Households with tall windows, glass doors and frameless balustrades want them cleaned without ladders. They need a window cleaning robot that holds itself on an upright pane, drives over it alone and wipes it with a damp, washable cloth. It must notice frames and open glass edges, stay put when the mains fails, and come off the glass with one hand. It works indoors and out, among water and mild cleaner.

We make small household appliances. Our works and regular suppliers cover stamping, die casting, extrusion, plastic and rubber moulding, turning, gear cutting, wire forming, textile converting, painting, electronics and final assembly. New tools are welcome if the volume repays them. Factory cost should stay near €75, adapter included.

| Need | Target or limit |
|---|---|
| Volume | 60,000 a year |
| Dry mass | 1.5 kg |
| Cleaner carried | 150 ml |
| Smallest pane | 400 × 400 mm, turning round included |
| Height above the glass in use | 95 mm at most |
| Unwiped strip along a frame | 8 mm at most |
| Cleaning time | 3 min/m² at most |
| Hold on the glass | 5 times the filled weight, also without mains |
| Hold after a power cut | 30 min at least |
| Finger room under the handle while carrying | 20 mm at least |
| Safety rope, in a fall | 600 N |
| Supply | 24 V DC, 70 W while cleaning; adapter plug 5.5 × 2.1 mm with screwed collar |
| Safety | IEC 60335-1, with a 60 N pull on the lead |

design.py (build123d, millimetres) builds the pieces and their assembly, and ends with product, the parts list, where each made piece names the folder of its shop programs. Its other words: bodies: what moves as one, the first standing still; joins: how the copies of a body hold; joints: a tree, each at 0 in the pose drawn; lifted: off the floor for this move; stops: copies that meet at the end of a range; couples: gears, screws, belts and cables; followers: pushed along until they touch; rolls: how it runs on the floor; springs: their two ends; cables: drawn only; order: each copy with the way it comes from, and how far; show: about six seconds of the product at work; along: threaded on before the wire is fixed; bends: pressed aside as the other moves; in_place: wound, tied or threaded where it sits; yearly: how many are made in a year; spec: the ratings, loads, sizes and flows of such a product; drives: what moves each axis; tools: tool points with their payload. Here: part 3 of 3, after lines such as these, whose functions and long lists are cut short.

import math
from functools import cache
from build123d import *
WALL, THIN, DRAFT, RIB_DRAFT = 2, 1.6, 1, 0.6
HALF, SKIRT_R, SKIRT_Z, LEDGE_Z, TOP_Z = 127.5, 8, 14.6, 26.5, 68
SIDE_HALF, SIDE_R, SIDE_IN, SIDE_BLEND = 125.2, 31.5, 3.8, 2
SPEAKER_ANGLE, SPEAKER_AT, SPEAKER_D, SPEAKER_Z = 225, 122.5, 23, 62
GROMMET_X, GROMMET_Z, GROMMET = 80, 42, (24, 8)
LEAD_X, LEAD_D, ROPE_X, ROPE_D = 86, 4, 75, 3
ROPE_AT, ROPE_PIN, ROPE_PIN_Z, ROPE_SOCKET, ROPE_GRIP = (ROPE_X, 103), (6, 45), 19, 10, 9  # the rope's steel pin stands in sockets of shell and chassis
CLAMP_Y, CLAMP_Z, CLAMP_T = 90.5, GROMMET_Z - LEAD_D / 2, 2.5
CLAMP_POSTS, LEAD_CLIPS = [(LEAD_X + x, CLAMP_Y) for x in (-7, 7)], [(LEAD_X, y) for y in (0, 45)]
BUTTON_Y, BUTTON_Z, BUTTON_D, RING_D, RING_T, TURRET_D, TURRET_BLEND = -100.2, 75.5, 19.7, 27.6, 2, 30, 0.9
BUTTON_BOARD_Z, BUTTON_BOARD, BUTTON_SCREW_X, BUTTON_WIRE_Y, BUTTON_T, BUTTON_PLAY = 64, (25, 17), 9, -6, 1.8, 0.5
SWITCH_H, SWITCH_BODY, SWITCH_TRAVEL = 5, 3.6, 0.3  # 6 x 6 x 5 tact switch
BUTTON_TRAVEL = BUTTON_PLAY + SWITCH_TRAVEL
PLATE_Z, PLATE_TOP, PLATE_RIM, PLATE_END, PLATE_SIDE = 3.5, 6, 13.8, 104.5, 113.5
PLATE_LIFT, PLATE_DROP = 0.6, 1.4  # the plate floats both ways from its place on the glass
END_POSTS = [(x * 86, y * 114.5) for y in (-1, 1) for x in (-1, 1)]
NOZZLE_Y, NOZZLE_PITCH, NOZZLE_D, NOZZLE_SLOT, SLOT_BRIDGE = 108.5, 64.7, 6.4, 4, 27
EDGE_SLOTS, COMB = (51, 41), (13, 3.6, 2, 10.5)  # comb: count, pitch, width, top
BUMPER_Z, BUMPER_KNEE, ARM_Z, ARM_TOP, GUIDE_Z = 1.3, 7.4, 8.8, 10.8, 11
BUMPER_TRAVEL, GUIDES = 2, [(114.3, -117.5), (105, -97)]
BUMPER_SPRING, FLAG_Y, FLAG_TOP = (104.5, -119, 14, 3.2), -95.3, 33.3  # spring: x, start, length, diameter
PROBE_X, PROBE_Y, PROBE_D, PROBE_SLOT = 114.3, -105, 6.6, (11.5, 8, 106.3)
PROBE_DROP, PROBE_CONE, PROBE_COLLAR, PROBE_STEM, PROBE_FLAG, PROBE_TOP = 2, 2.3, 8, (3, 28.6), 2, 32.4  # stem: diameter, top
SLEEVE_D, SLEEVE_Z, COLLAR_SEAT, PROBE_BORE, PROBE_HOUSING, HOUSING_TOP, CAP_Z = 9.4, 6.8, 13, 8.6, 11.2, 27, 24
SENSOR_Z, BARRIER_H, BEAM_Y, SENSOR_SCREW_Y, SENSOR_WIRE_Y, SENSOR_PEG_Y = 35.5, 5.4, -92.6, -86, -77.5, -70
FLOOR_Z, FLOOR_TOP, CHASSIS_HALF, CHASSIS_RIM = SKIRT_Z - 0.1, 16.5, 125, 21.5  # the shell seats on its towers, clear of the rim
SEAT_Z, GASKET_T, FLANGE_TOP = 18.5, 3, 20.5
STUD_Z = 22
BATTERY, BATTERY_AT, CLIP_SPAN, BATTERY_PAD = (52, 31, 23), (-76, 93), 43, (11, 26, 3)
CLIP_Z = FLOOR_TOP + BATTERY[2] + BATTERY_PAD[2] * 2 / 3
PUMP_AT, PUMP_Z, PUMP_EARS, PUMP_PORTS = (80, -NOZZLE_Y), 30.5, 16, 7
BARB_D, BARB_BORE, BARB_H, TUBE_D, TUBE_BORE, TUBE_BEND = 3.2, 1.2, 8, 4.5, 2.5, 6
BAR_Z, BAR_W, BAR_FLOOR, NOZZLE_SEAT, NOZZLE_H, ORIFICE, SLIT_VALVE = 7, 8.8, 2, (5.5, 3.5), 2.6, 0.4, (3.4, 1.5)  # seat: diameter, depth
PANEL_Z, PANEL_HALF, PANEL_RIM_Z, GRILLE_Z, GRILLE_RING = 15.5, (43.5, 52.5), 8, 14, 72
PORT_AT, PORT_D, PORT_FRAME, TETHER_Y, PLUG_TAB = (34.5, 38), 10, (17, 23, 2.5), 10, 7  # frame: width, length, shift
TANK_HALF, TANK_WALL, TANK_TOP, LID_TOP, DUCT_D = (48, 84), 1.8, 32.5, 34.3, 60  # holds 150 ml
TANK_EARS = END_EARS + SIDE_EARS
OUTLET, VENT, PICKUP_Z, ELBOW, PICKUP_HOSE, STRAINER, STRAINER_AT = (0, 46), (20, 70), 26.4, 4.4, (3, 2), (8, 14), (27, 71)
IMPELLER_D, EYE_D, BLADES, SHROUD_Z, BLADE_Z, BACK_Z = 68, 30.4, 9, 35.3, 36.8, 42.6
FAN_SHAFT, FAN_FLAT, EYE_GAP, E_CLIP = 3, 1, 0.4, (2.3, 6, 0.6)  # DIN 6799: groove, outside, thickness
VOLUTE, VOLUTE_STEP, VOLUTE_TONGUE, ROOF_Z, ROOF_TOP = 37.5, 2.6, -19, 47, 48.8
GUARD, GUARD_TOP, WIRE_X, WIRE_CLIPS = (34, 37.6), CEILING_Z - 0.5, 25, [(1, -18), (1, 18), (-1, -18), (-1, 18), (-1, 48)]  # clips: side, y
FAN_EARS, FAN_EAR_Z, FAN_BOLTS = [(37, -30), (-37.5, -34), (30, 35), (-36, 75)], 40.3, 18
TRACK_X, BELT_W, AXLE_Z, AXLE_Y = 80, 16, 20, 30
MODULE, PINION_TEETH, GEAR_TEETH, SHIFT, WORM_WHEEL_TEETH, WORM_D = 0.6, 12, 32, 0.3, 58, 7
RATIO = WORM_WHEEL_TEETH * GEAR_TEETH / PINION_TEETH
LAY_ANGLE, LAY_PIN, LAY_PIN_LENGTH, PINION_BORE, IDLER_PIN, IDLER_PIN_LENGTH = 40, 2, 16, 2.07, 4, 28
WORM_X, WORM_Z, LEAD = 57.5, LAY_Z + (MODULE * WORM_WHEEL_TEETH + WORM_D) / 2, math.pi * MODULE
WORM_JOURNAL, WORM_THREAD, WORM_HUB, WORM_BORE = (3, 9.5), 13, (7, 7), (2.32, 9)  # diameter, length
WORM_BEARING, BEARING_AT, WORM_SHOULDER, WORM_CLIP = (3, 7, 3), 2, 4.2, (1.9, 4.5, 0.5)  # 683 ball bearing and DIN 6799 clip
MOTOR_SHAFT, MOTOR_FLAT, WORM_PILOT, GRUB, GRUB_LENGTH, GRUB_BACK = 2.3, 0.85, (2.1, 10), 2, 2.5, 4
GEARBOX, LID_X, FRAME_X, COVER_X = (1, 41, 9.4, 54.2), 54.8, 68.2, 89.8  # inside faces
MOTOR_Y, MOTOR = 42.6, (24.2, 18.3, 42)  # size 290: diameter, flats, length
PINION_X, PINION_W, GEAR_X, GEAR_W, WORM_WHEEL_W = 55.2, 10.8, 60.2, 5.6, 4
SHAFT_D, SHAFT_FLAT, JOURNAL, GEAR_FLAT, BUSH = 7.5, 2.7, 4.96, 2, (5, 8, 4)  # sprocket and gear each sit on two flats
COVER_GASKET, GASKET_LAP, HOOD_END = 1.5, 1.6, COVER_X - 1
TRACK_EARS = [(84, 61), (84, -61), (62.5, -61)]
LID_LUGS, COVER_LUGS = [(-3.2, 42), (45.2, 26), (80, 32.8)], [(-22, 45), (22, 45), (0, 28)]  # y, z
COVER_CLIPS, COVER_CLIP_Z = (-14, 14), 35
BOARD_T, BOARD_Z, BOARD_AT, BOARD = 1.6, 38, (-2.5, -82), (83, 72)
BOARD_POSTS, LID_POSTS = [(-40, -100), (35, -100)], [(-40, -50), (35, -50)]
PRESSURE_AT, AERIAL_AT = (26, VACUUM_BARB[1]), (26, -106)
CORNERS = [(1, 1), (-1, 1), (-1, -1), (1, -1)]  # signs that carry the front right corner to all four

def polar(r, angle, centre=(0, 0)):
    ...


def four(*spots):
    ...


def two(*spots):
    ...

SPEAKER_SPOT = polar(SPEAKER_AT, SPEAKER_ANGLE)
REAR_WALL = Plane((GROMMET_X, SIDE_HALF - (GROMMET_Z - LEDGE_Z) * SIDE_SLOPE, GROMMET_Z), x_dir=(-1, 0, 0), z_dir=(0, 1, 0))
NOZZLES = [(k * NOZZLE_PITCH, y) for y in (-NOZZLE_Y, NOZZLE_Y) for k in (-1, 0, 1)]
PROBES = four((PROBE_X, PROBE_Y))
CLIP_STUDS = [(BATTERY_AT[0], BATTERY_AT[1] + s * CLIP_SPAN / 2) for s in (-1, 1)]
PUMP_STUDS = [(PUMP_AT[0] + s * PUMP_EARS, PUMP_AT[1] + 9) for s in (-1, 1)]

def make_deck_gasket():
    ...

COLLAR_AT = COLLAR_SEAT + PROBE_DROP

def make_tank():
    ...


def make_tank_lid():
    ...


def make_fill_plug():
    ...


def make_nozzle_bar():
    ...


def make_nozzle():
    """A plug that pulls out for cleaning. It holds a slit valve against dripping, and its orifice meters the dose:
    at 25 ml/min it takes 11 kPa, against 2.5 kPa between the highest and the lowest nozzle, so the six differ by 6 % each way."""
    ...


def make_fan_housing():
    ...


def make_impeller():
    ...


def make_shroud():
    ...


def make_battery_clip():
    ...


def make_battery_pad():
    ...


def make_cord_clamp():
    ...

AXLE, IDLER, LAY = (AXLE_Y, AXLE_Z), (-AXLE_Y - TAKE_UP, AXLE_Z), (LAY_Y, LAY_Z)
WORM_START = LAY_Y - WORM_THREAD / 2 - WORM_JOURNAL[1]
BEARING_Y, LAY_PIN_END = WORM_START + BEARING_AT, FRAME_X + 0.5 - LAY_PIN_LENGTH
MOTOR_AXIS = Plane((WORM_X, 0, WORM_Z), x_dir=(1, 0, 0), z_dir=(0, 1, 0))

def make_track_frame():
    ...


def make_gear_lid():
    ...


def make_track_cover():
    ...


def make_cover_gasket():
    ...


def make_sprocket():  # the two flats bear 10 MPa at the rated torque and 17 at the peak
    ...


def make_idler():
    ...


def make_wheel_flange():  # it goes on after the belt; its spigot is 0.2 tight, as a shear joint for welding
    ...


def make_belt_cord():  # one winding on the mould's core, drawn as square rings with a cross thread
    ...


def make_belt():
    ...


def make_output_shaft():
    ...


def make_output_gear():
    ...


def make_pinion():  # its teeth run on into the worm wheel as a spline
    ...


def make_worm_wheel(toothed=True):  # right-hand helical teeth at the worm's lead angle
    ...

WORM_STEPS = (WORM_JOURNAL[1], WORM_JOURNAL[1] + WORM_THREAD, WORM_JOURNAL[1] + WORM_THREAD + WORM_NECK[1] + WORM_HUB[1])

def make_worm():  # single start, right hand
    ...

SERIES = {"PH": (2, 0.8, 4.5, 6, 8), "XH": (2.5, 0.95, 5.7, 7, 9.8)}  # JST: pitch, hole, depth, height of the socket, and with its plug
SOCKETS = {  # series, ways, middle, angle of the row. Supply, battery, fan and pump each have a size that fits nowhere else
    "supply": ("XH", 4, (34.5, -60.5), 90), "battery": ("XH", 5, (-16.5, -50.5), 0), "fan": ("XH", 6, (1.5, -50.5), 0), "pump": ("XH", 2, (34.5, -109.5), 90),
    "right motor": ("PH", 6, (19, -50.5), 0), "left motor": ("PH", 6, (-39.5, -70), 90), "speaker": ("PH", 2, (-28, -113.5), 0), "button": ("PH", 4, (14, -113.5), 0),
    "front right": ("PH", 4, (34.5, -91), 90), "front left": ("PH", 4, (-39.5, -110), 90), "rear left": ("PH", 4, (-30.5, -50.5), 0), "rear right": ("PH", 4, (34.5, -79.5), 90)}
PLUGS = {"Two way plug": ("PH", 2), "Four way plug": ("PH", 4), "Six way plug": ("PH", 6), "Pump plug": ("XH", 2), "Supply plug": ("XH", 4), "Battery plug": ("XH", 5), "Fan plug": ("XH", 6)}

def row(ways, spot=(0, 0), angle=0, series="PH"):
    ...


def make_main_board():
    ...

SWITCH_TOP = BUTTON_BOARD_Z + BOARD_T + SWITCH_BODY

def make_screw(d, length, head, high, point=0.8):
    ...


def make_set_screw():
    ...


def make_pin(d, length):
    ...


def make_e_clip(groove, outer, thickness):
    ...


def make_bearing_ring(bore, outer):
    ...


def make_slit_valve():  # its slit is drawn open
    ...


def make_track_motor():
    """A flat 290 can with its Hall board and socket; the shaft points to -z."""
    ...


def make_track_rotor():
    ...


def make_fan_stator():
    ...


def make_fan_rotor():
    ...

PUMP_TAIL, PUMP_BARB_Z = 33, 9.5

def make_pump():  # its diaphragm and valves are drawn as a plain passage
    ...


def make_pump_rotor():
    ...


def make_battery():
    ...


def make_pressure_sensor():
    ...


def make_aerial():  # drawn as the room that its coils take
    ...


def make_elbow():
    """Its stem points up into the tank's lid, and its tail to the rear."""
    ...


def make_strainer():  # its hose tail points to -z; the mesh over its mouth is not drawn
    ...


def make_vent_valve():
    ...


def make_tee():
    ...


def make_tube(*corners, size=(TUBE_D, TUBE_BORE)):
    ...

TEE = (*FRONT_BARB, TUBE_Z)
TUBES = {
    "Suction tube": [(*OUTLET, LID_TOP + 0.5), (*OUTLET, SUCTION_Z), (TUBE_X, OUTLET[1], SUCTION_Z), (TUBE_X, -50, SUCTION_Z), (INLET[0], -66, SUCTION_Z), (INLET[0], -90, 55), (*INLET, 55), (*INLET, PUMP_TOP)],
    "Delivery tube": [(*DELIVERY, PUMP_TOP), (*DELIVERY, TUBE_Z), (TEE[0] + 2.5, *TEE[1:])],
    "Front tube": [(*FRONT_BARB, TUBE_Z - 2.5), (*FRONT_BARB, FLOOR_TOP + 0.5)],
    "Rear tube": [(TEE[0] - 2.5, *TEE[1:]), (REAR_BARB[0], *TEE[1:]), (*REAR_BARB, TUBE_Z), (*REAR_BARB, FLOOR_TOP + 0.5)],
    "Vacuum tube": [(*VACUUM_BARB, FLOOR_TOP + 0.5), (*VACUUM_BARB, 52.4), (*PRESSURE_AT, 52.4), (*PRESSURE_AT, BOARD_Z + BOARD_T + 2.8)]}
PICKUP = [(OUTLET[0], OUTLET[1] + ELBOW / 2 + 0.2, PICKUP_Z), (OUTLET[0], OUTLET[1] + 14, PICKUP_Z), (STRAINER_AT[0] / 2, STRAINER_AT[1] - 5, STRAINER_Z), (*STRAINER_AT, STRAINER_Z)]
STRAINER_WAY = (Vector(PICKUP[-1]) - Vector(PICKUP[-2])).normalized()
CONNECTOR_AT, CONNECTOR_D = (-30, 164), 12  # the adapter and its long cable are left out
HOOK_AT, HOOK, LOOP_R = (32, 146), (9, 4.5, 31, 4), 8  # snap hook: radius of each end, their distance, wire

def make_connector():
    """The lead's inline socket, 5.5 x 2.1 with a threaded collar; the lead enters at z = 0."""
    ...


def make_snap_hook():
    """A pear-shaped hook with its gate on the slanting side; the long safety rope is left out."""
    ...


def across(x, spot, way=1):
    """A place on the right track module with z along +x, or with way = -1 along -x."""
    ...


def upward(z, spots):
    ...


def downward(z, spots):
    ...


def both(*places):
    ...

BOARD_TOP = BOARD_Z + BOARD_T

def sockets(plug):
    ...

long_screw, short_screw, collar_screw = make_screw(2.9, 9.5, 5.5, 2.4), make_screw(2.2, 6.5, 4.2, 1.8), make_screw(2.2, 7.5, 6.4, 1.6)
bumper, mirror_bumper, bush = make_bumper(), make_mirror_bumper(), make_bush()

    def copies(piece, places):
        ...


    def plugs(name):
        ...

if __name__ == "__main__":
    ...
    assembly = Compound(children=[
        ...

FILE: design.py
        *copies(short_screw, downward(SENSOR_Z + BOARD_T, four((PROBE_X, SENSOR_SCREW_Y)))),  # Corner screw
        Pos(0, 0, FLOOR_TOP) * make_deck_gasket(),  # Deck gasket-1
        make_tank(),  # Tank-1
        make_tank_lid(),  # Tank lid-1
        Pos(*VENT, TANK_TOP) * make_vent_valve(),  # Vent valve-1
        Pos(*OUTLET, PICKUP_Z) * make_elbow(),  # Pickup elbow-1
        make_tube(*PICKUP, size=PICKUP_HOSE),  # Pickup hose-1
        Plane(PICKUP[-1], z_dir=STRAINER_WAY).location * make_strainer(),  # Strainer-1
        Pos(*PORT_AT, PANEL_Z) * make_fill_plug(),  # Fill plug-1
        *copies(long_screw, downward(FLANGE_TOP, TANK_EARS)),  # Tank screw
        *copies(make_nozzle_bar(), downward(0, [(0, -NOZZLE_Y), (0, NOZZLE_Y)])),  # Nozzle bar
        *copies(make_nozzle(), downward(BAR_Z, NOZZLES)),  # Nozzle
        *copies(make_slit_valve(), downward(BAR_Z + NOZZLE_SEAT[1] - SLIT_VALVE[1] * 0.8, NOZZLES)),  # Slit valve
        Pos(*PUMP_AT, PUMP_Z) * make_pump(),  # Pump-1
        Pos(*PUMP_AT, PUMP_Z) * make_pump_rotor(),  # Pump rotor-1
        *copies(short_screw, downward(STUD_Z + WALL, PUMP_STUDS)),  # Pump screw
        Pos(*TEE) * make_tee(),  # Tee-1
        make_tube(*TUBES["Suction tube"]),  # Suction tube-1
        make_tube(*TUBES["Delivery tube"]),  # Delivery tube-1
        make_tube(*TUBES["Front tube"]),  # Front tube-1
        make_tube(*TUBES["Rear tube"]),  # Rear tube-1
        make_tube(*TUBES["Vacuum tube"]),  # Vacuum tube-1
        make_fan_housing(),  # Fan housing-1
        make_impeller(),  # Impeller-1
        make_shroud(),  # Shroud-1
        Pos(0, 0, ROOF_TOP) * make_fan_stator(),  # Fan stator-1
        Pos(0, 0, ROOF_TOP) * make_fan_rotor(),  # Fan rotor-1
        Pos(0, 0, BLADE_Z - E_CLIP[2]) * make_e_clip(*E_CLIP),  # Impeller clip-1
        *copies(make_screw(2.5, 5, 5, 2.1, 0.12), upward(ROOF_Z, [polar(FAN_BOLTS / 2, a) for a in (90, 210, 330)])),  # Fan motor screw
        *copies(short_screw, downward(FAN_EAR_Z + WALL, FAN_EARS)),  # Fan screw
        *copies(make_track_frame(), both(Pos())),  # Track frame
        *copies(make_gear_lid(), both(Pos())),  # Gear lid
        *copies(make_track_cover(), both(Pos())),  # Track cover
        *copies(make_cover_gasket(), both(across(COVER_X - COVER_GASKET, (0, 0)))),  # Cover gasket
        *copies(make_belt(), both(across(TRACK_X, (0, AXLE_Z)))),  # Belt
        *copies(make_belt_cord(), both(across(TRACK_X, (0, AXLE_Z)))),  # Belt cord
        *copies(make_sprocket(), both(across(TRACK_X, AXLE))),  # Sprocket
        *copies(make_idler(), both(across(TRACK_X, IDLER))),  # Idler
        *copies(make_wheel_flange(), both(across(TRACK_X, AXLE), across(TRACK_X, IDLER))),  # Wheel flange
        *copies(make_pin(IDLER_PIN, IDLER_PIN_LENGTH), both(across(FRAME_X - 2.5, IDLER))),  # Idler pin
        *copies(make_output_shaft(), both(across(GEAR_X, AXLE))),  # Output shaft
        *copies(bush, both(across(FRAME_X + WALL - BUSH[2], AXLE), across(COVER_X, AXLE))),  # Bush
        *copies(make_output_gear(), both(across(GEAR_X, AXLE))),  # Output gear
        *copies(make_pinion(), both(across(PINION_X, LAY))),  # Pinion
        *copies(make_worm_wheel(), both(across(WORM_X, LAY))),  # Worm wheel
        *copies(make_pin(LAY_PIN, LAY_PIN_LENGTH), both(across(LAY_PIN_END, LAY))),  # Gear pin
        *copies(make_worm(), both(MOTOR_AXIS.offset(WORM_START).location)),  # Worm
        *copies(make_bearing_ring(WORM_BEARING[0], 4.3), both(MOTOR_AXIS.offset(BEARING_Y).location)),  # Inner ring
        *copies(make_bearing_ring(4.7, WORM_BEARING[1]), both(MOTOR_AXIS.offset(BEARING_Y).location)),  # Outer ring
        *copies(make_e_clip(*WORM_CLIP), both(MOTOR_AXIS.offset(BEARING_Y - WORM_CLIP[2]).location)),  # Worm clip
        *copies(make_set_screw(), both(across(WORM_X + MOTOR_FLAT + GRUB_LENGTH, (WORM_START + WORM_STEPS[2] - GRUB_BACK, WORM_Z)))),  # Set screw
        *copies(make_track_motor(), both(MOTOR_AXIS.offset(MOTOR_Y).location)),  # Track motor
        *copies(make_track_rotor(), both(MOTOR_AXIS.offset(MOTOR_Y).location)),  # Track rotor
        *copies(short_screw, both(*[across(WORM_X - WALL, lug, -1) for lug in LID_LUGS])),  # Lid screw
        *copies(short_screw, both(*[across(COVER_X + WALL, lug) for lug in COVER_LUGS])),  # Cover screw
        *copies(long_screw, downward(FLANGE_TOP, two(*TRACK_EARS))),  # Track screw
        Pos(*BATTERY_AT, FLOOR_TOP) * make_battery(),  # Battery-1
        Pos(*BATTERY_AT) * make_battery_clip(),  # Battery clip-1
        Pos(*BATTERY_AT, CLIP_Z - BATTERY_PAD[2]) * make_battery_pad(),  # Battery pad-1
        *copies(short_screw, downward(STUD_Z + WALL, CLIP_STUDS)),  # Battery screw
        Pos(*BOARD_AT, BOARD_Z) * make_main_board(),  # Main board-1
        Pos(*PRESSURE_AT, BOARD_TOP) * make_pressure_sensor(),  # Pressure sensor-1
        Pos(*AERIAL_AT, BOARD_TOP) * make_aerial(),  # Aerial-1
        *plugs("Two way plug"),  # Two way plug
        *plugs("Four way plug"),  # Four way plug
        *plugs("Six way plug"),  # Six way plug
        *plugs("Pump plug"),  # Pump plug
        *plugs("Supply plug"),  # Supply plug
        *plugs("Battery plug"),  # Battery plug
        *plugs("Fan plug"),  # Fan plug
        *copies(short_screw, downward(BOARD_TOP, BOARD_POSTS + LID_POSTS)),  # Board screw
        make_cord_clamp(),  # Cord clamp-1
        *copies(long_screw, upward(CLAMP_Z - CLAMP_T, CLAMP_POSTS)),  # Clamp screw
        Pos(*ROPE_AT, ROPE_PIN_Z) * make_pin(*ROPE_PIN),  # Rope pin-1
        Pos(*CONNECTOR_AT, CONNECTOR_D / 2) * Rot(0, -90, 0) * make_connector(),  # Connector-1
        Pos(*HOOK_AT) * make_snap_hook(),  # Snap hook-1
    ])


# ---- The product
def named(piece, count, first=1):
    return [f"{piece}-{k}" for k in range(first, first + count)]


def made(material, finish, **more):
    return {"material": material, "finish": finish, **more}


def bought(name, finish, material, grams, **more):
    return {"bought": name, "finish": finish, "material": material, "grams": grams, **more}


def lead(d, finish, *corners):
    """A cable along straight runs, with bends of three diameters."""
    way, through = [Vector(c) for c in corners], []
    for before, at, after in zip([None, *way], way, [*way[1:], None]):
        come = (at - before if before else after - at).normalized()
        go = (after - at).normalized() if after else come
        reach = 3.1 * d * math.tan(math.radians(come.get_angle(go)) / 2)
        through += [(at - come * reach, come), (at + go * reach, go)] if reach > 0.01 else [(at, go)]
    return {"d": d, "finish": finish, "through": [["body", list(at), list(heading)] for at, heading in through]}


def harness(socket, level, pitch, *corners):
    """The wires of a plug on the main board: they rise to a level, run side by side, and spread to their terminals."""
    series, ways, spot, angle = SOCKETS[socket]
    *run, near, end = [Vector(*c, level) if len(c) == 2 else Vector(c) for c in corners]
    for k, pin in enumerate(row(ways, spot, angle, series)):
        place = k - (ways - 1) / 2
        aside, spread = Vector(1, 1, 1) * (place * WIRE_D * 0.72), Vector(pitch) * place
        yield lead(WIRE_D, f"{WIRE_COLOURS[k] if k < ways - 1 else 'black'} rubber", (*pin, BOARD_TOP + SERIES[series][4]), (*pin, level + aside.Z), *[c + aside for c in run], near + spread, end + spread)


def rope_loop():
    """It runs from the snap hook through the grommet, round the steel pin, and back."""
    (x, y), wrap, z = ROPE_AT, (ROPE_PIN[0] + ROPE_D) / 2 + 0.2, GROMMET_Z
    turn = (HOOK_AT[0] + HOOK[0] - (HOOK[3] + ROPE_D) / 2, HOOK_AT[1], HOOK[0] + HOOK[3] / 2)
    strand = lambda s: [((turn[0] + LOOP_R, turn[1] + s * LOOP_R, turn[2]), (1, 0, 0)), ((x - 7 + 2 * s, turn[1] - 4 + 5 * s, 27), (0.45, -0.35, 0.8)),
                        *[((x + s * (ROPE_D / 2 + 0.1), at, z), (0, -1, 0)) for at in (SIDE_HALF + 1, SIDE_HALF - 7)], ((x + s * wrap, y, z), (0, -1, 0))]
    way = [(turn, (0, 1, 0)), *strand(1), ((x, y - wrap, z), (-1, 0, 0)), *[(at, -Vector(heading)) for at, heading in reversed(strand(-1))], (turn, (0, 1, 0))]
    return {"d": ROPE_D, "finish": "black fabric", "through": [["body", list(at), list(heading)] for at, heading in way]}


def put(pieces, way, travel=70):
    return {"put": [pieces] if isinstance(pieces, str) else pieces, "from": list(way), "travel": travel}


def group(name, *steps):
    return {"group": name, "steps": [{"put": [steps[0]]}, *steps[1:]]}


UP, DOWN = (0, 0, 1), (0, 0, -1)
WIRE_D, WIRE_COLOURS = 1.2, ["red", "yellow", "blue", "white", "green"]  # the last wire of a plug is black
SIDES = [("right", 1, 1), ("left", 2, -1)]  # name, copy, sign of x
CORNER_NAMES = ["front right", "front left", "rear left", "rear right"]
BUMPERS = ["Bumper-1", "Mirror bumper-1", "Bumper-2", "Mirror bumper-2"]
BLACK, DARK, YELLOW, WHITE, NATURAL = "#161616 plastic", "#2b2b2c plastic", "#e9e01f plastic", "#f3f3f2 plastic", "#ecebe0 plastic"
TRACK_MOTOR = "DC motor 290 flat 24 V 11 mNm 5400 rpm with Hall encoder"
FAN_MOTOR = "brushless outer-rotor motor 11-26 V 40 W 24000 rpm with speed-controlled driver limited to 3.5 A and two sealed ball bearings"
PUMP = "diaphragm pump 5 V 2 W 150 ml/min at 25 kPa with 130 motor"
SWITCH = "tact switch 6 x 6 x 5, 2.5 N, 12 V 50 mA"
COLLAR_SCREW = bought("collar head screw for plastics 2.2 x 7.5, head 6.4", "zinc steel", "steel", 0.4, threads=[{"male": True, "d": 2.2, "pitch": -0.98, "from": [0, 0, 0], "to": [0, 0, -7.5]}])
ALL_PLUGS = [copy for name in PLUGS for copy in named(name, len(sockets(name)))]

MADE = {
    "Chassis": made("PC-ABS V0", BLACK), "Shell": made("ABS", WHITE), "Strap": made("TPU", DARK),
    "Front foot": made("ABS", DARK), "Rear foot": made("ABS", DARK), "Button ring": made("ABS", YELLOW), "Button": made("PC", DARK), "Grommet": made("TPE", WHITE),
    "Pad plate": made("ABS", YELLOW), "End strip": made("fabric", "#1e1e1e fabric"), "Side strip": made("fabric", "#1e1e1e fabric"), "Cloth": made("fabric", "#9a9a98 fabric"),
    **{name: made("foam", "#303030 foam") for name in ("Deck gasket", "Cover gasket", "Battery pad")},  # closed-cell EPDM, self-adhesive
    "Plate seal": made("silicone", "black rubber"),
    "Bumper": made("acetal (POM)", BLACK), "Mirror bumper": made("acetal (POM)", BLACK), "Probe": made("acetal (POM)", "#4a4a4a plastic"), "Probe cap": made("acetal (POM)", BLACK),
    **{f"{use} spring": made("stainless steel 304", "stainless steel") for use in ("Plate", "Probe", "Bumper", "Button")},
    "Tank": made("ABS", "#4c4b50 plastic"), "Tank lid": made("ABS", "#4c4b50 plastic"), "Fill plug": made("silicone", "black rubber"),
    "Nozzle bar": made("PC-ABS V0", BLACK), "Nozzle": made("acetal (POM)", "#77736e plastic"),
    "Fan housing": made("PA6-GF30", DARK), "Impeller": made("acetal (POM)", NATURAL), "Shroud": made("acetal (POM)", NATURAL),
    "Track frame": made("PA6-GF30", BLACK), "Gear lid": made("PA6-GF30", BLACK), "Track cover": made("PA6-GF30", BLACK), "Belt": made("silicone", "#303032 rubber"),
    "Sprocket": made("acetal (POM)", BLACK), "Idler": made("acetal (POM)", BLACK), "Wheel flange": made("acetal (POM)", BLACK), "Output shaft": made("stainless steel 303", "stainless steel"),
    "Output gear": made("sintered steel", "steel"), "Pinion": made("phosphor bronze", "bronze"), "Worm wheel": made("acetal (POM)", NATURAL),
    "Worm": made("brass C360", "brass", threads=[{"male": False, "d": GRUB, "pitch": 0.4, **{end: [s * WORM_HUB[0] / 2, 0, WORM_STEPS[2] - GRUB_BACK] for end, s in (("from", 1), ("to", -1))}}]),
    "Battery clip": made("ABS V0", DARK), "Cord clamp": made("PA6-GF30", DARK),
    "Main board": made("FR4", "green"), "Button board": made("FR4", "green"), "Corner board": made("FR4", "green")}

BOUGHT = {
    **{f"{use} screw": {"bought": "TAPPING 2.9x9.5"} for use in ("Handle", "Shell", "Tank", "Track", "Clamp")},
    **{f"{use} screw": {"bought": "TAPPING 2.2x6.5"} for use in ("Button", "Corner", "Pump", "Fan", "Lid", "Cover", "Battery", "Board")},
    "Plate screw": COLLAR_SCREW, "Bumper screw": COLLAR_SCREW,
    "Fan motor screw": {"bought": "ISO7045 M2.5x5"}, "Set screw": {"bought": "ISO4026 M2x2.5"},  # both go in with thread locker
    "Impeller clip": {"bought": "DIN6799 2.3"}, "Slit valve": bought("silicone slit valve 3.4 x 1.5, opens at 10 kPa", "#dfe6e8 rubber", "silicone", 0.02),
    "Rope pin": {"bought": "ISO2338 6x45"}, "Inner ring": {"bought": "BEARING 683"}, "Outer ring": {"bought": "BEARING 683"}, "Worm clip": {"bought": "DIN6799 1.9"},
    "Belt cord": bought("polyester tension cord 0.6, 150 N", "#ecebe0 fabric", "fabric", 0.5),
    "Idler pin": {"bought": "ISO2338 4x28"}, "Gear pin": {"bought": "ISO2338 2x16"}, "Bush": bought("sintered bronze bush 5 x 8 x 4, oil filled", "bronze", "sintered bronze", 0.8),
    "Track motor": bought(TRACK_MOTOR, "zinc steel", "steel", 46), "Track rotor": bought(TRACK_MOTOR, "steel", "steel", 22),
    "Fan stator": bought(FAN_MOTOR, "copper", "steel", 26, threads=[{"male": False, "d": 2.5, "pitch": 0.45, "from": [*polar(FAN_BOLTS / 2, a), 0], "to": [*polar(FAN_BOLTS / 2, a), 3.6]} for a in (90, 210, 330)]),
    "Fan rotor": bought(FAN_MOTOR, "zinc steel", "steel", 16),
    "Pump": bought(PUMP, "#d9d9d4 plastic", "PA6", 22), "Pump rotor": bought(PUMP, "#2a5caa plastic", "acetal (POM)", 1),
    "Battery": bought("lithium-ion pack 4S 14.8 V 0.65 Ah 10C with protection board and thermistor", "#2a5caa plastic", "PVC", 70),
    "Speaker": bought("speaker 23 mm 8 ohm 1 W", "blackened steel", "steel", 5),
    "Switch": bought(SWITCH, BLACK, "PA6", 0.2), "Switch stem": bought(SWITCH, BLACK, "PA6", 0.05),
    "Light barrier": bought("slotted light barrier ITR20403, 3 mm gap", BLACK, "PC", 0.2), "Pressure sensor": bought("gauge pressure sensor -10 to 0 kPa, 3.3 V, I2C", BLACK, "PPS-GF40", 0.4),
    **{name: bought(f"JST {series} {ways} way keyed socket with its plug, {2 if series == 'PH' else 3} A a pin", NATURAL, "PA6", ways / 8) for name, (series, ways) in PLUGS.items()},
    "Aerial": bought("helical aerial 433 MHz, 5 x 22", "copper", "phosphor bronze", 0.5),
    "Pickup elbow": bought("hose elbow for 2 mm tube with 3 mm stem", NATURAL, "PP", 0.1), "Pickup hose": bought("soft silicone tube 2 x 3", "#dfe6e8 rubber", "silicone", 0.2, tube=PICKUP_HOSE[0]),
    "Strainer": bought("weighted pickup strainer 8 x 14, stainless, 0.15 mesh", "stainless steel", "stainless steel 304", 5),
    "Vent valve": bought("silicone umbrella valve 8.4 mm", "#c0281e rubber", "silicone", 0.1), "Tee": bought("hose tee for 2.5 mm tube", NATURAL, "PP", 0.2),
    **{name: bought("silicone tube 2.5 x 4.5", "#dfe6e8 rubber", "silicone", round(0.013 * sum(map(math.dist, way, way[1:])), 1), tube=TUBE_D) for name, way in TUBES.items()},
    "Snap hook": bought("snap hook 50 x 4 with spring gate, 1 kN", "stainless steel", "stainless steel 316", 10),
    "Connector": bought("inline DC socket 5.5 x 2.1 with threaded collar, 24 V 5 A", BLACK, "PVC", 8)}


def track_steps(side, n, s):
    """One track module, built on its frame from both sides. Worm, gears and pins get PTFE grease before the lid goes on."""
    out, inward, nose = (s, 0, 0), (-s, 0, 0), (0, -s, 0)
    return [
        group(f"{side} layshaft", f"Pinion-{n}", put(f"Worm wheel-{n}", inward, 10)),
        group(f"{side} worm", f"Worm-{n}", put([f"Inner ring-{n}", f"Outer ring-{n}"], nose, 10), put(f"Worm clip-{n}", inward, 5)),
        {"group": f"{side} motor", "steps": [{"put": [f"Track motor-{n}", f"Track rotor-{n}"]}, put(f"@{side} worm", nose, 15), put(f"Set screw-{n}", out, 5)]},
        group(f"{side} cover", f"Track cover-{n}", put([f"Bush-{2 * n}", f"Cover gasket-{n}"], inward, 10)),
        {"group": f"{side} belt", "steps": [{"put": [f"Belt-{n}"]}, {"put": [f"Belt cord-{n}"], "in_place": "wound"}]},
        group(f"{side} wheels", f"@{side} belt", put([f"Sprocket-{n}", f"Idler-{n}"], inward, 25), put(named("Wheel flange", 2, 2 * n - 1), out, 10)),
        group(f"{side} track", f"Track frame-{n}", put([f"Bush-{2 * n - 1}", f"Idler pin-{n}"], out, 30), put(f"Gear pin-{n}", inward, 20), put(f"Output shaft-{n}", out, 35), put(f"Output gear-{n}", inward, 20),
              put(f"@{side} layshaft", inward, 20), put(f"@{side} motor", inward, 30), put(f"Gear lid-{n}", inward, 20), put(named("Lid screw", 3, 3 * n - 2), inward, 20),
              put(f"@{side} wheels", out, 30), put(f"@{side} cover", out, 15), put(named("Cover screw", 3, 3 * n - 2), out, 20))]


WIRE_TOP, MOTOR_PLUG = SENSOR_Z + BOARD_T, (WORM_X, MOTOR_Y + MOTOR[2] + 8.6, WORM_Z - 7.8)
LEAD_END, COVER_WIRES = (LEAD_X, CLAMP_Y - 7, GROMMET_Z), COVER_X + WALL + 2.7
CORNER_WIRES = dict(zip(CORNER_NAMES, four((PROBE_X, SENSOR_WIRE_Y))))

product = {
    "name": "Window cleaning robot",
    "yearly": 60000,
    "pieces": {**{name: {"folder": name.lower().replace(" ", "_"), **piece} for name, piece in MADE.items()}, **BOUGHT},
    "bodies": {
        "body": ["Chassis-1"],
        "pad": ["Pad plate-1", "Cloth-1", *named("End strip", 2), *named("Side strip", 2)],
        "impeller": ["Impeller-1", "Shroud-1", "Fan rotor-1", "Impeller clip-1"], "eccentric": ["Pump rotor-1"], "key": ["Button-1"], "plunger": ["Switch stem-1"],
        **{f"{side} {body}": [f"{piece}-{n}" for piece in pieces] + [f"Wheel flange-{k}" for k in flanges] for side, n, _ in SIDES for body, pieces, flanges in
           (("drive wheel", ["Sprocket", "Output shaft", "Output gear"], [2 * n - 1]), ("idle wheel", ["Idler"], [2 * n]), ("wheel and pinion", ["Pinion", "Worm wheel"], []),
            ("armature", ["Track rotor", "Worm", "Set screw", "Inner ring", "Worm clip"], []))},
        **{f"{corner} shoe": [bumper] for corner, bumper in zip(CORNER_NAMES, BUMPERS)},
        **{f"{corner} pin": [probe] for corner, probe in zip(CORNER_NAMES, named("Probe", 4))}},
    "joins": [
        ["Button ring-1", "Front foot-1", "glue"], ["Speaker-1", "Shell-1", "glue"], ["Grommet-1", "Shell-1", "press"], ["Switch-1", "Button board-1", "solder"],
        ["Plate seal-1", "Chassis-1", "press"], ["Rope pin-1", "Shell-1", "press"], *[[cap, "Chassis-1", "press"] for cap in named("Probe cap", 4)],
        ["Deck gasket-1", "Chassis-1", "glue"], ["Battery pad-1", "Battery clip-1", "glue"], *[[f"Cover gasket-{n}", f"Track cover-{n}", "glue"] for _, n, _ in SIDES],
        *[[strip, "Pad plate-1", "glue"] for strip in named("End strip", 2) + named("Side strip", 2)],
        *[["Cloth-1", strip, "sew"] for strip in named("End strip", 2) + named("Side strip", 2)],  # hook and loop
        ["Tank lid-1", "Tank-1", "weld"], ["Vent valve-1", "Tank lid-1", "press"], ["Fill plug-1", "Tank-1", "press"],  # all welds are ultrasonic
        ["Pickup elbow-1", "Tank lid-1", "press"], ["Pickup hose-1", "Pickup elbow-1", "press"], ["Strainer-1", "Pickup hose-1", "press"],
        *[[bar, "Chassis-1", "weld"] for bar in named("Nozzle bar", 2)], *[[f"Nozzle-{k + 1}", f"Nozzle bar-{k // 3 + 1}", "press"] for k in range(6)],
        *[[f"{tube} tube-1", end, "press"] for tube, *ends in (("Suction", "Tank lid-1", "Pump-1"), ("Delivery", "Pump-1", "Tee-1"), ("Front", "Tee-1", "Chassis-1"), ("Rear", "Tee-1", "Chassis-1"), ("Vacuum", "Chassis-1", "Pressure sensor-1")) for end in ends],
        ["Shroud-1", "Impeller-1", "weld"], ["Impeller-1", "Fan rotor-1", "press"],
        *[[f"{a}-{n}", f"{b}-{n}", "press"] for _, n, _ in SIDES for a, b in (("Output gear", "Output shaft"), ("Worm wheel", "Pinion"))],
        *[[f"Belt-{n}", f"Belt cord-{n}", "overmould"] for _, n, _ in SIDES], *[[f"Wheel flange-{2 * n - k}", f"{wheel}-{n}", "weld"] for _, n, _ in SIDES for k, wheel in enumerate(("Idler", "Sprocket"))],
        *[[f"Bush-{2 * n - k}", f"{seat}-{n}", "press"] for _, n, _ in SIDES for k, seat in enumerate(("Track cover", "Track frame"))],
        *[[part, "Main board-1", "solder"] for part in ["Pressure sensor-1", "Aerial-1", *ALL_PLUGS]], *[[f"Light barrier-{k + 1}", f"Corner board-{k % 4 + 1}", "solder"] for k in range(8)]],
    "joints": [
        *[{"name": f"{side} {name}", "type": "hinge", "on": "body", "moves": f"{side} {body}", "at": [s * x, s * y, z], "axis": axis} for side, _, s in SIDES for name, body, (x, y, z), axis in
          (("track", "drive wheel", (TRACK_X, *AXLE), [1, 0, 0]), ("idler", "idle wheel", (TRACK_X, *IDLER), [1, 0, 0]), ("layshaft", "wheel and pinion", (WORM_X, *LAY), [1, 0, 0]), ("rotor", "armature", (WORM_X, MOTOR_Y, WORM_Z), [0, 1, 0]))],
        {"name": "fan", "type": "hinge", "on": "body", "moves": "impeller", "at": [0, 0, ROOF_TOP], "axis": [0, 0, -1]},
        {"name": "pump", "type": "hinge", "on": "body", "moves": "eccentric", "at": [*PUMP_AT, PUMP_Z], "axis": [0, 1, 0]},
        {"name": "pad float", "type": "slide", "on": "body", "moves": "pad", "at": [0, 0, PLATE_TOP], "axis": [0, 0, -1], "range": [-PLATE_LIFT, PLATE_DROP], "lifted": True},
        {"name": "button", "type": "slide", "on": "body", "moves": "key", "at": [0, BUTTON_Y, BUTTON_Z], "axis": [0, 0, -1], "range": [0, BUTTON_TRAVEL]},
        {"name": "switch", "type": "slide", "on": "body", "moves": "plunger", "at": [0, BUTTON_Y, SWITCH_TOP], "axis": [0, 0, -1], "range": [0, SWITCH_TRAVEL]},
        *[{"name": f"{corner} bumper", "type": "slide", "on": "body", "moves": f"{corner} shoe", "at": [sx * PROBE_X, sy * PROBE_Y, ARM_TOP], "axis": [0, sy, 0], "range": [0, BUMPER_TRAVEL]} for corner, (sx, sy) in zip(CORNER_NAMES, CORNERS)],
        *[{"name": f"{corner} probe", "type": "slide", "on": "body", "moves": f"{corner} pin", "at": [*spot, COLLAR_AT], "axis": [0, 0, -1], "range": [0, PROBE_DROP], "lifted": True} for corner, spot in zip(CORNER_NAMES, PROBES)]],
    "stops": [
        {"joint": "pad float", "at": -PLATE_LIFT, "between": ["Pad plate-1", "Chassis-1"]}, {"joint": "pad float", "at": PLATE_DROP, "between": ["Pad plate-1", "Plate screw-1"]},
        {"joint": "button", "at": 0, "between": ["Button-1", "Button ring-1"]}, {"joint": "button", "at": BUTTON_TRAVEL, "between": ["Button-1", "Switch stem-1"]},
        {"joint": "switch", "at": SWITCH_TRAVEL, "between": ["Switch stem-1", "Switch-1"]},
        *[{"joint": f"{corner} bumper", "at": end, "between": [bumper, "Chassis-1"]} for corner, bumper in zip(CORNER_NAMES, BUMPERS) for end in (0, BUMPER_TRAVEL)],
        *[{"joint": f"{corner} probe", "at": PROBE_DROP, "between": [probe, "Chassis-1"]} for corner, probe in zip(CORNER_NAMES, named("Probe", 4))]],
    "bends": [["Plate seal-1", "Pad plate-1"]],
    "couples": [couple for side, n, s in SIDES for couple in (
        {"follows": f"{side} idler", "drive": f"{side} track", "between": [f"Idler-{n}", f"Sprocket-{n}"], "belt": f"Belt-{n}"},
        {"follows": f"{side} layshaft", "drive": f"{side} track", "ratio": -GEAR_TEETH / PINION_TEETH, "between": [f"Pinion-{n}", f"Output gear-{n}"]},
        {"follows": f"{side} rotor", "drive": f"{side} layshaft", "ratio": WORM_WHEEL_TEETH, "between": [f"Worm-{n}", f"Worm wheel-{n}"]})],
    "followers": [{"joint": "switch", "between": ["Switch stem-1", "Button-1"], "toward": -1}],
    "springs": [
        {"copy": "Button spring-1", "from": ["body", [0, BUTTON_Y, SWITCH_TOP]], "to": ["key", [0, BUTTON_Y, BUTTON_Z - BUTTON_T]]},
        *[{"copy": f"Plate spring-{k + 1}", "from": ["pad", [*spot, PLATE_TOP]], "to": ["body", [*spot, FLOOR_Z]]} for k, spot in enumerate(END_POSTS)],
        *[{"copy": f"Probe spring-{k + 1}", "from": [f"{corner} pin", [*PROBES[k], COLLAR_AT + 1.5]], "to": ["body", [*PROBES[k], CAP_Z]]} for k, corner in enumerate(CORNER_NAMES)],
        *[{"copy": f"Bumper spring-{k + 1}", **{end: [on, [sx * BUMPER_SPRING[0], sy * (BUMPER_SPRING[1] + along), ARM_TOP + BUMPER_SPRING[3] / 2 + 0.2]] for end, on, along in (("from", f"{CORNER_NAMES[k]} shoe", 0), ("to", "body", BUMPER_SPRING[2]))}}
          for k, (sx, sy) in enumerate(CORNERS)]],
    # The fan's 3 kPa (5 at most) on the 0.042 m2 inside the seal hold with 126 N. Springs and lip lay 15 N of it on the cloth and the tracks bear the rest, 111 N;
    # with the suction on the plate itself the cloth bears 44 N. Climbing against weight and cloth asks 0.37 N m of each track, and a skid turn 0.65 N m.
    # A track: 11 mN m and 5400 rpm through 155 : 1 at 41 % (greased) give 0.7 N m and 64 mm/s; the bridge's current limit sets the peak.
    # There is no brake of its own: the worm, with its lead of 4.9 degrees, and the motor shorted by its bridge hold the track
    "drives": [
        *[{"joint": f"{side} track", "by": [f"Track motor-{n}", f"Track rotor-{n}"], "rated": 0.7, "peak": 1.2, "speed": round(5400 * 6 / RATIO), "brake": True} for side, n, _ in SIDES],
        {"joint": "fan", "by": ["Fan stator-1", "Fan rotor-1"], "rated": 0.012, "peak": 0.03, "speed": 24000 * 6},
        {"joint": "pump", "by": ["Pump-1", "Pump rotor-1"], "rated": 0.001, "peak": 0.003, "speed": 7000 * 6}],
    "tools": [{"on": "Tank-1", "at": [0, 0, (SEAT_Z + TANK_TOP) / 2], "payload_kg": 0.15}],  # the payload is the cleaner in the tank
    "rolls": {"along": [0, -1, 0], "wheels": [[f"{side} track", f"Sprocket-{n}"] for side, n, _ in SIDES]},

    # Rails: 24 V 3.75 A from the adapter through the lead, "supply", a 4 A fuse and a blocking diode; 14.8 V from the battery through "battery" and a 5 A fuse.
    # While the controller holds its switch on, the battery takes over by itself through a second diode. The fan's driver keeps its speed down to 11 V, where it takes 3.5 A
    # at most; supply, battery and fan have two 3 A pins each way. With the tracks stopped, 2.5 kPa take 14 W, which the pack gives for 40 minutes.
    # The charger gives 0.29 A up to 16.8 V, so it fills the pack in under three hours, and the controller stops it when the cells are hot or cold.
    # Bus: fan motor 1.7 A at 24 V with its own driver, speed and tacho wires ("fan"); a DRV8871 bridge for each track motor, limited to 0.6 A ("left motor", "right motor").
    # 5 V 2 A, step-down: pump by a MOSFET ("pump"), amplifier and speaker ("speaker").
    # 3.3 V: controller, gyro, pressure sensor, remote receiver, Hall encoders (in the motor leads), light barriers (the four corner leads), button and lamp ("button").
    # The button stops both bridges and the pump; only a long press stops the fan. The five sensor plugs are alike, harmless if swapped, and marked by colour.
    "cables": [
        lead(LEAD_D, "black rubber", LEAD_END, (LEAD_X, 144, GROMMET_Z), (LEAD_X, 144, CONNECTOR_D / 2), (46, CONNECTOR_AT[1], CONNECTOR_D / 2), (*CONNECTOR_AT, CONNECTOR_D / 2)),
        rope_loop(),
        # Supply, speaker and button leads have a loop of slack, so that they can be plugged in while the top is held open.
        *harness("supply", 61.4, (0.9, 0, 0), (50, -60), (58, -20), (72, -20), (72, -50), (LEAD_X, -50), (LEAD_X, 56), (LEAD_X, 72, GROMMET_Z), LEAD_END),
        *harness("right motor", 58.5, (1.5, 0, 0), (WIRE_X, -30), (WIRE_X, 30), (36, 62), (36, 82, 46), (36, 103, 43), (WORM_X, 103, MOTOR_PLUG[2]), MOTOR_PLUG),
        *harness("left motor", 55.5, (1.5, 0, 0), (-41, -84), (-44, -96), (-48, -104, 48), (-WORM_X, -104, MOTOR_PLUG[2]), (-WORM_X, -MOTOR_PLUG[1], MOTOR_PLUG[2])),
        *harness("fan", 55.7, (1.5, 0, 0), (0, -38), (0, -27, ROOF_TOP + 2), (0, -20, ROOF_TOP + 2)),
        *harness("battery", 56.5, (0, 2, 0), (-WIRE_X, -30), (-WIRE_X, 58), (-36, BATTERY_AT[1]), (-36, BATTERY_AT[1], 34), (BATTERY_AT[0] + BATTERY[0] / 2, BATTERY_AT[1], 34)),
        *harness("rear left", 59.5, (2, 0, 0), (-42, -35), (-COVER_WIRES, -35), (-COVER_WIRES, -24, COVER_CLIP_Z), (-COVER_WIRES, 24, COVER_CLIP_Z), (-99, 70, 52), (*CORNER_WIRES["rear left"], 52), (*CORNER_WIRES["rear left"], WIRE_TOP)),
        *harness("front left", 54.6, (-2, 0, 0), (-70, -112), CORNER_WIRES["front left"], (*CORNER_WIRES["front left"], WIRE_TOP)),
        *harness("front right", 61.4, (-2, 0, 0), (95, -80), (*CORNER_WIRES["front right"], 58), (*CORNER_WIRES["front right"], WIRE_TOP)),
        *harness("rear right", 61.4, (2, 0, 0), (COVER_WIRES, -66), (COVER_WIRES, -24, COVER_CLIP_Z), (COVER_WIRES, 24, COVER_CLIP_Z), (99, 70, 52), (*CORNER_WIRES["rear right"], 52), (*CORNER_WIRES["rear right"], WIRE_TOP)),
        *harness("pump", 61, (4, 0, 0), (50, -98), (70, -98), (70, -98, 44), (PUMP_AT[0], PUMP_AT[1] + PUMP_TAIL - 1, 44), (PUMP_AT[0], PUMP_AT[1] + PUMP_TAIL - 1, PUMP_Z + 2)),
        *harness("speaker", 52, (5, 0, 0), (-50, -117), (-101, -112, 46), (-101, -62, 46), (SPEAKER_SPOT[0], -62, 46), (*SPEAKER_SPOT, 50), (*SPEAKER_SPOT, SPEAKER_Z - 5)),
        *harness("button", 53.3, (2, 0, 0), (14, -74), (0, -74), (0, BUTTON_Y + BUTTON_WIRE_Y), (0, BUTTON_Y + BUTTON_WIRE_Y, BUTTON_BOARD_Z))],
    "order": [
        {"put": ["Chassis-1"]},
        *[group(f"nozzle {k}", f"Nozzle-{k}", put(f"Slit valve-{k}", UP, 5)) for k in range(1, 7)],
        put(named("Nozzle bar", 2), DOWN, 20), *[put(f"@nozzle {k}", DOWN, 10) for k in range(1, 7)],  # the nozzles go in after the bars are welded and flushed
        put("Deck gasket-1", UP, 45),
        group("pickup", "Pickup hose-1", put("Pickup elbow-1", (0, -1, 0), 10), put("Strainer-1", STRAINER_WAY, 10)),
        group("lid", "Tank lid-1", put(["Vent valve-1", "@pickup"], DOWN, 15)),
        group("tank", "Tank-1", put("@lid", UP, 20), put("Fill plug-1", DOWN, 15)), put("@tank", UP, 45), put(named("Tank screw", len(TANK_EARS)), UP, 45),
        *[step for side, n, s in SIDES for step in (*track_steps(side, n, s), put(f"@{side} track", UP))], put(named("Track screw", 6), UP),
        group("wheel", "Impeller-1", put("Shroud-1", DOWN, 10)),  # welded, then balanced to G2.5
        group("blower", "Fan housing-1", put(["Fan stator-1", "Fan rotor-1"], UP, 20), put(named("Fan motor screw", 3), DOWN, 25), put("@wheel", DOWN, 20), put("Impeller clip-1", (-1, 0, 0), 5)),
        put("@blower", UP, 40), put(named("Fan screw", len(FAN_EARS)), UP, 35),
        put(["Pump-1", "Pump rotor-1"], UP), put(named("Pump screw", 2), UP),
        put(named("Bumper spring", 4), DOWN, 30), put(BUMPERS, DOWN, 40), put(named("Bumper screw", 8), DOWN, 20),
        put(named("Probe", 4), UP, 40), put(named("Probe spring", 4), UP, 30), put(named("Probe cap", 4), UP, 20),
        *[step for k in range(1, 5) for step in (group(f"sensor {k}", f"Corner board-{k}", put([f"Light barrier-{k}", f"Light barrier-{k + 4}"], DOWN, 10)), put(f"@sensor {k}", UP, 40))], put(named("Corner screw", 4), UP, 40),
        group("controller", "Main board-1", put(["Pressure sensor-1", "Aerial-1", *ALL_PLUGS], UP, 12)), put("@controller", UP, 35), put(named("Board screw", 4), UP, 35),
        put("Front tube-1", UP, 50), put("Tee-1", UP, 20), *[{"put": [f"{tube} tube-1"], "in_place": "threaded"} for tube in ("Suction", "Vacuum", "Delivery", "Rear")],  # bent by hand and pushed on at each end
        group("clip", "Battery clip-1", put("Battery pad-1", DOWN, 25)), put("Battery-1", UP, 50), put("@clip", UP, 50), put(named("Battery screw", 2), UP, 50),
        group("key board", "Button board-1", put(["Switch-1", "Switch stem-1"], UP, 10)),
        # The lead comes finished, with connector, grommet and plug; the plug and the rope's loop pass through the shell's window, and the pin then goes through the loop.
        group("top", "Shell-1", put("@key board", UP, 15), put(named("Button screw", 2), UP, 15), put("Strap-1", UP, 15), put(["Front foot-1", "Rear foot-1"], UP, 30),
              put(named("Handle screw", 4), DOWN, 60), put("Button spring-1", UP, 20), put("Button-1", UP, 20), put("Button ring-1", UP, 20), put("Speaker-1", DOWN, 55),
              put("Grommet-1", REAR_WALL.z_dir, 15), put(["Rope pin-1", "Cord clamp-1"], DOWN, 55), put(named("Clamp screw", 2), DOWN, 40)),
        put("@top", UP), put(["Connector-1", "Snap hook-1"], UP, 30), put(named("Shell screw", 4), DOWN), put("Plate seal-1", DOWN, 25),
        group("wiper", "Pad plate-1", put(named("Plate spring", 4), UP, 15), put(named("End strip", 2) + named("Side strip", 2), DOWN, 10)),
        put("@wiper", DOWN, 25), put(named("Plate screw", 8), DOWN, 20), put("Cloth-1", DOWN, 15)],
    "show": [
        {"move": {"button": BUTTON_TRAVEL}, "seconds": 0.3}, {"move": {"button": 0, "fan": 720}, "light": True, "seconds": 0.7},
        {"move": {"roll": 160, "fan": 2520, "pump": 720}, "seconds": 2.2, "steady": True},
        {"move": {"front right bumper": BUMPER_TRAVEL, "front left bumper": BUMPER_TRAVEL, "fan": 2880}, "seconds": 0.3},
        {"move": {"front right bumper": 0, "front left bumper": 0, "fan": 3240}, "seconds": 0.3},
        {"move": {"roll": 0, "fan": 5040, "pump": 1440}, "seconds": 2.2, "steady": True}],
    "spec": {"grams": 1500, "volts": 24, "watts": 70, "loads": [{"on": "Rope pin-1", "newtons": 600, "way": [0, 1, 0], "at": [ROPE_X, ROPE_AT[1] - ROPE_PIN[0] / 2, GROMMET_Z]}], "flows": [  # the load is the rope's, in a fall
        {"of": "air", "bar": 0.05, "in": [0, 0, GRILLE_Z + 1], "out": [0, HALF - 1, COMB[3] - 2], "bore": 1.5},
        *[{"of": "water", "bar": 0.3, "in": [0, -TANK_HALF[1] + 20, TANK_TOP - 5], "out": [0, y, BAR_Z - NOZZLE_H + 0.3], "bore": ORIFICE - 0.05} for y in (-NOZZLE_Y, NOZZLE_Y)]]},
}
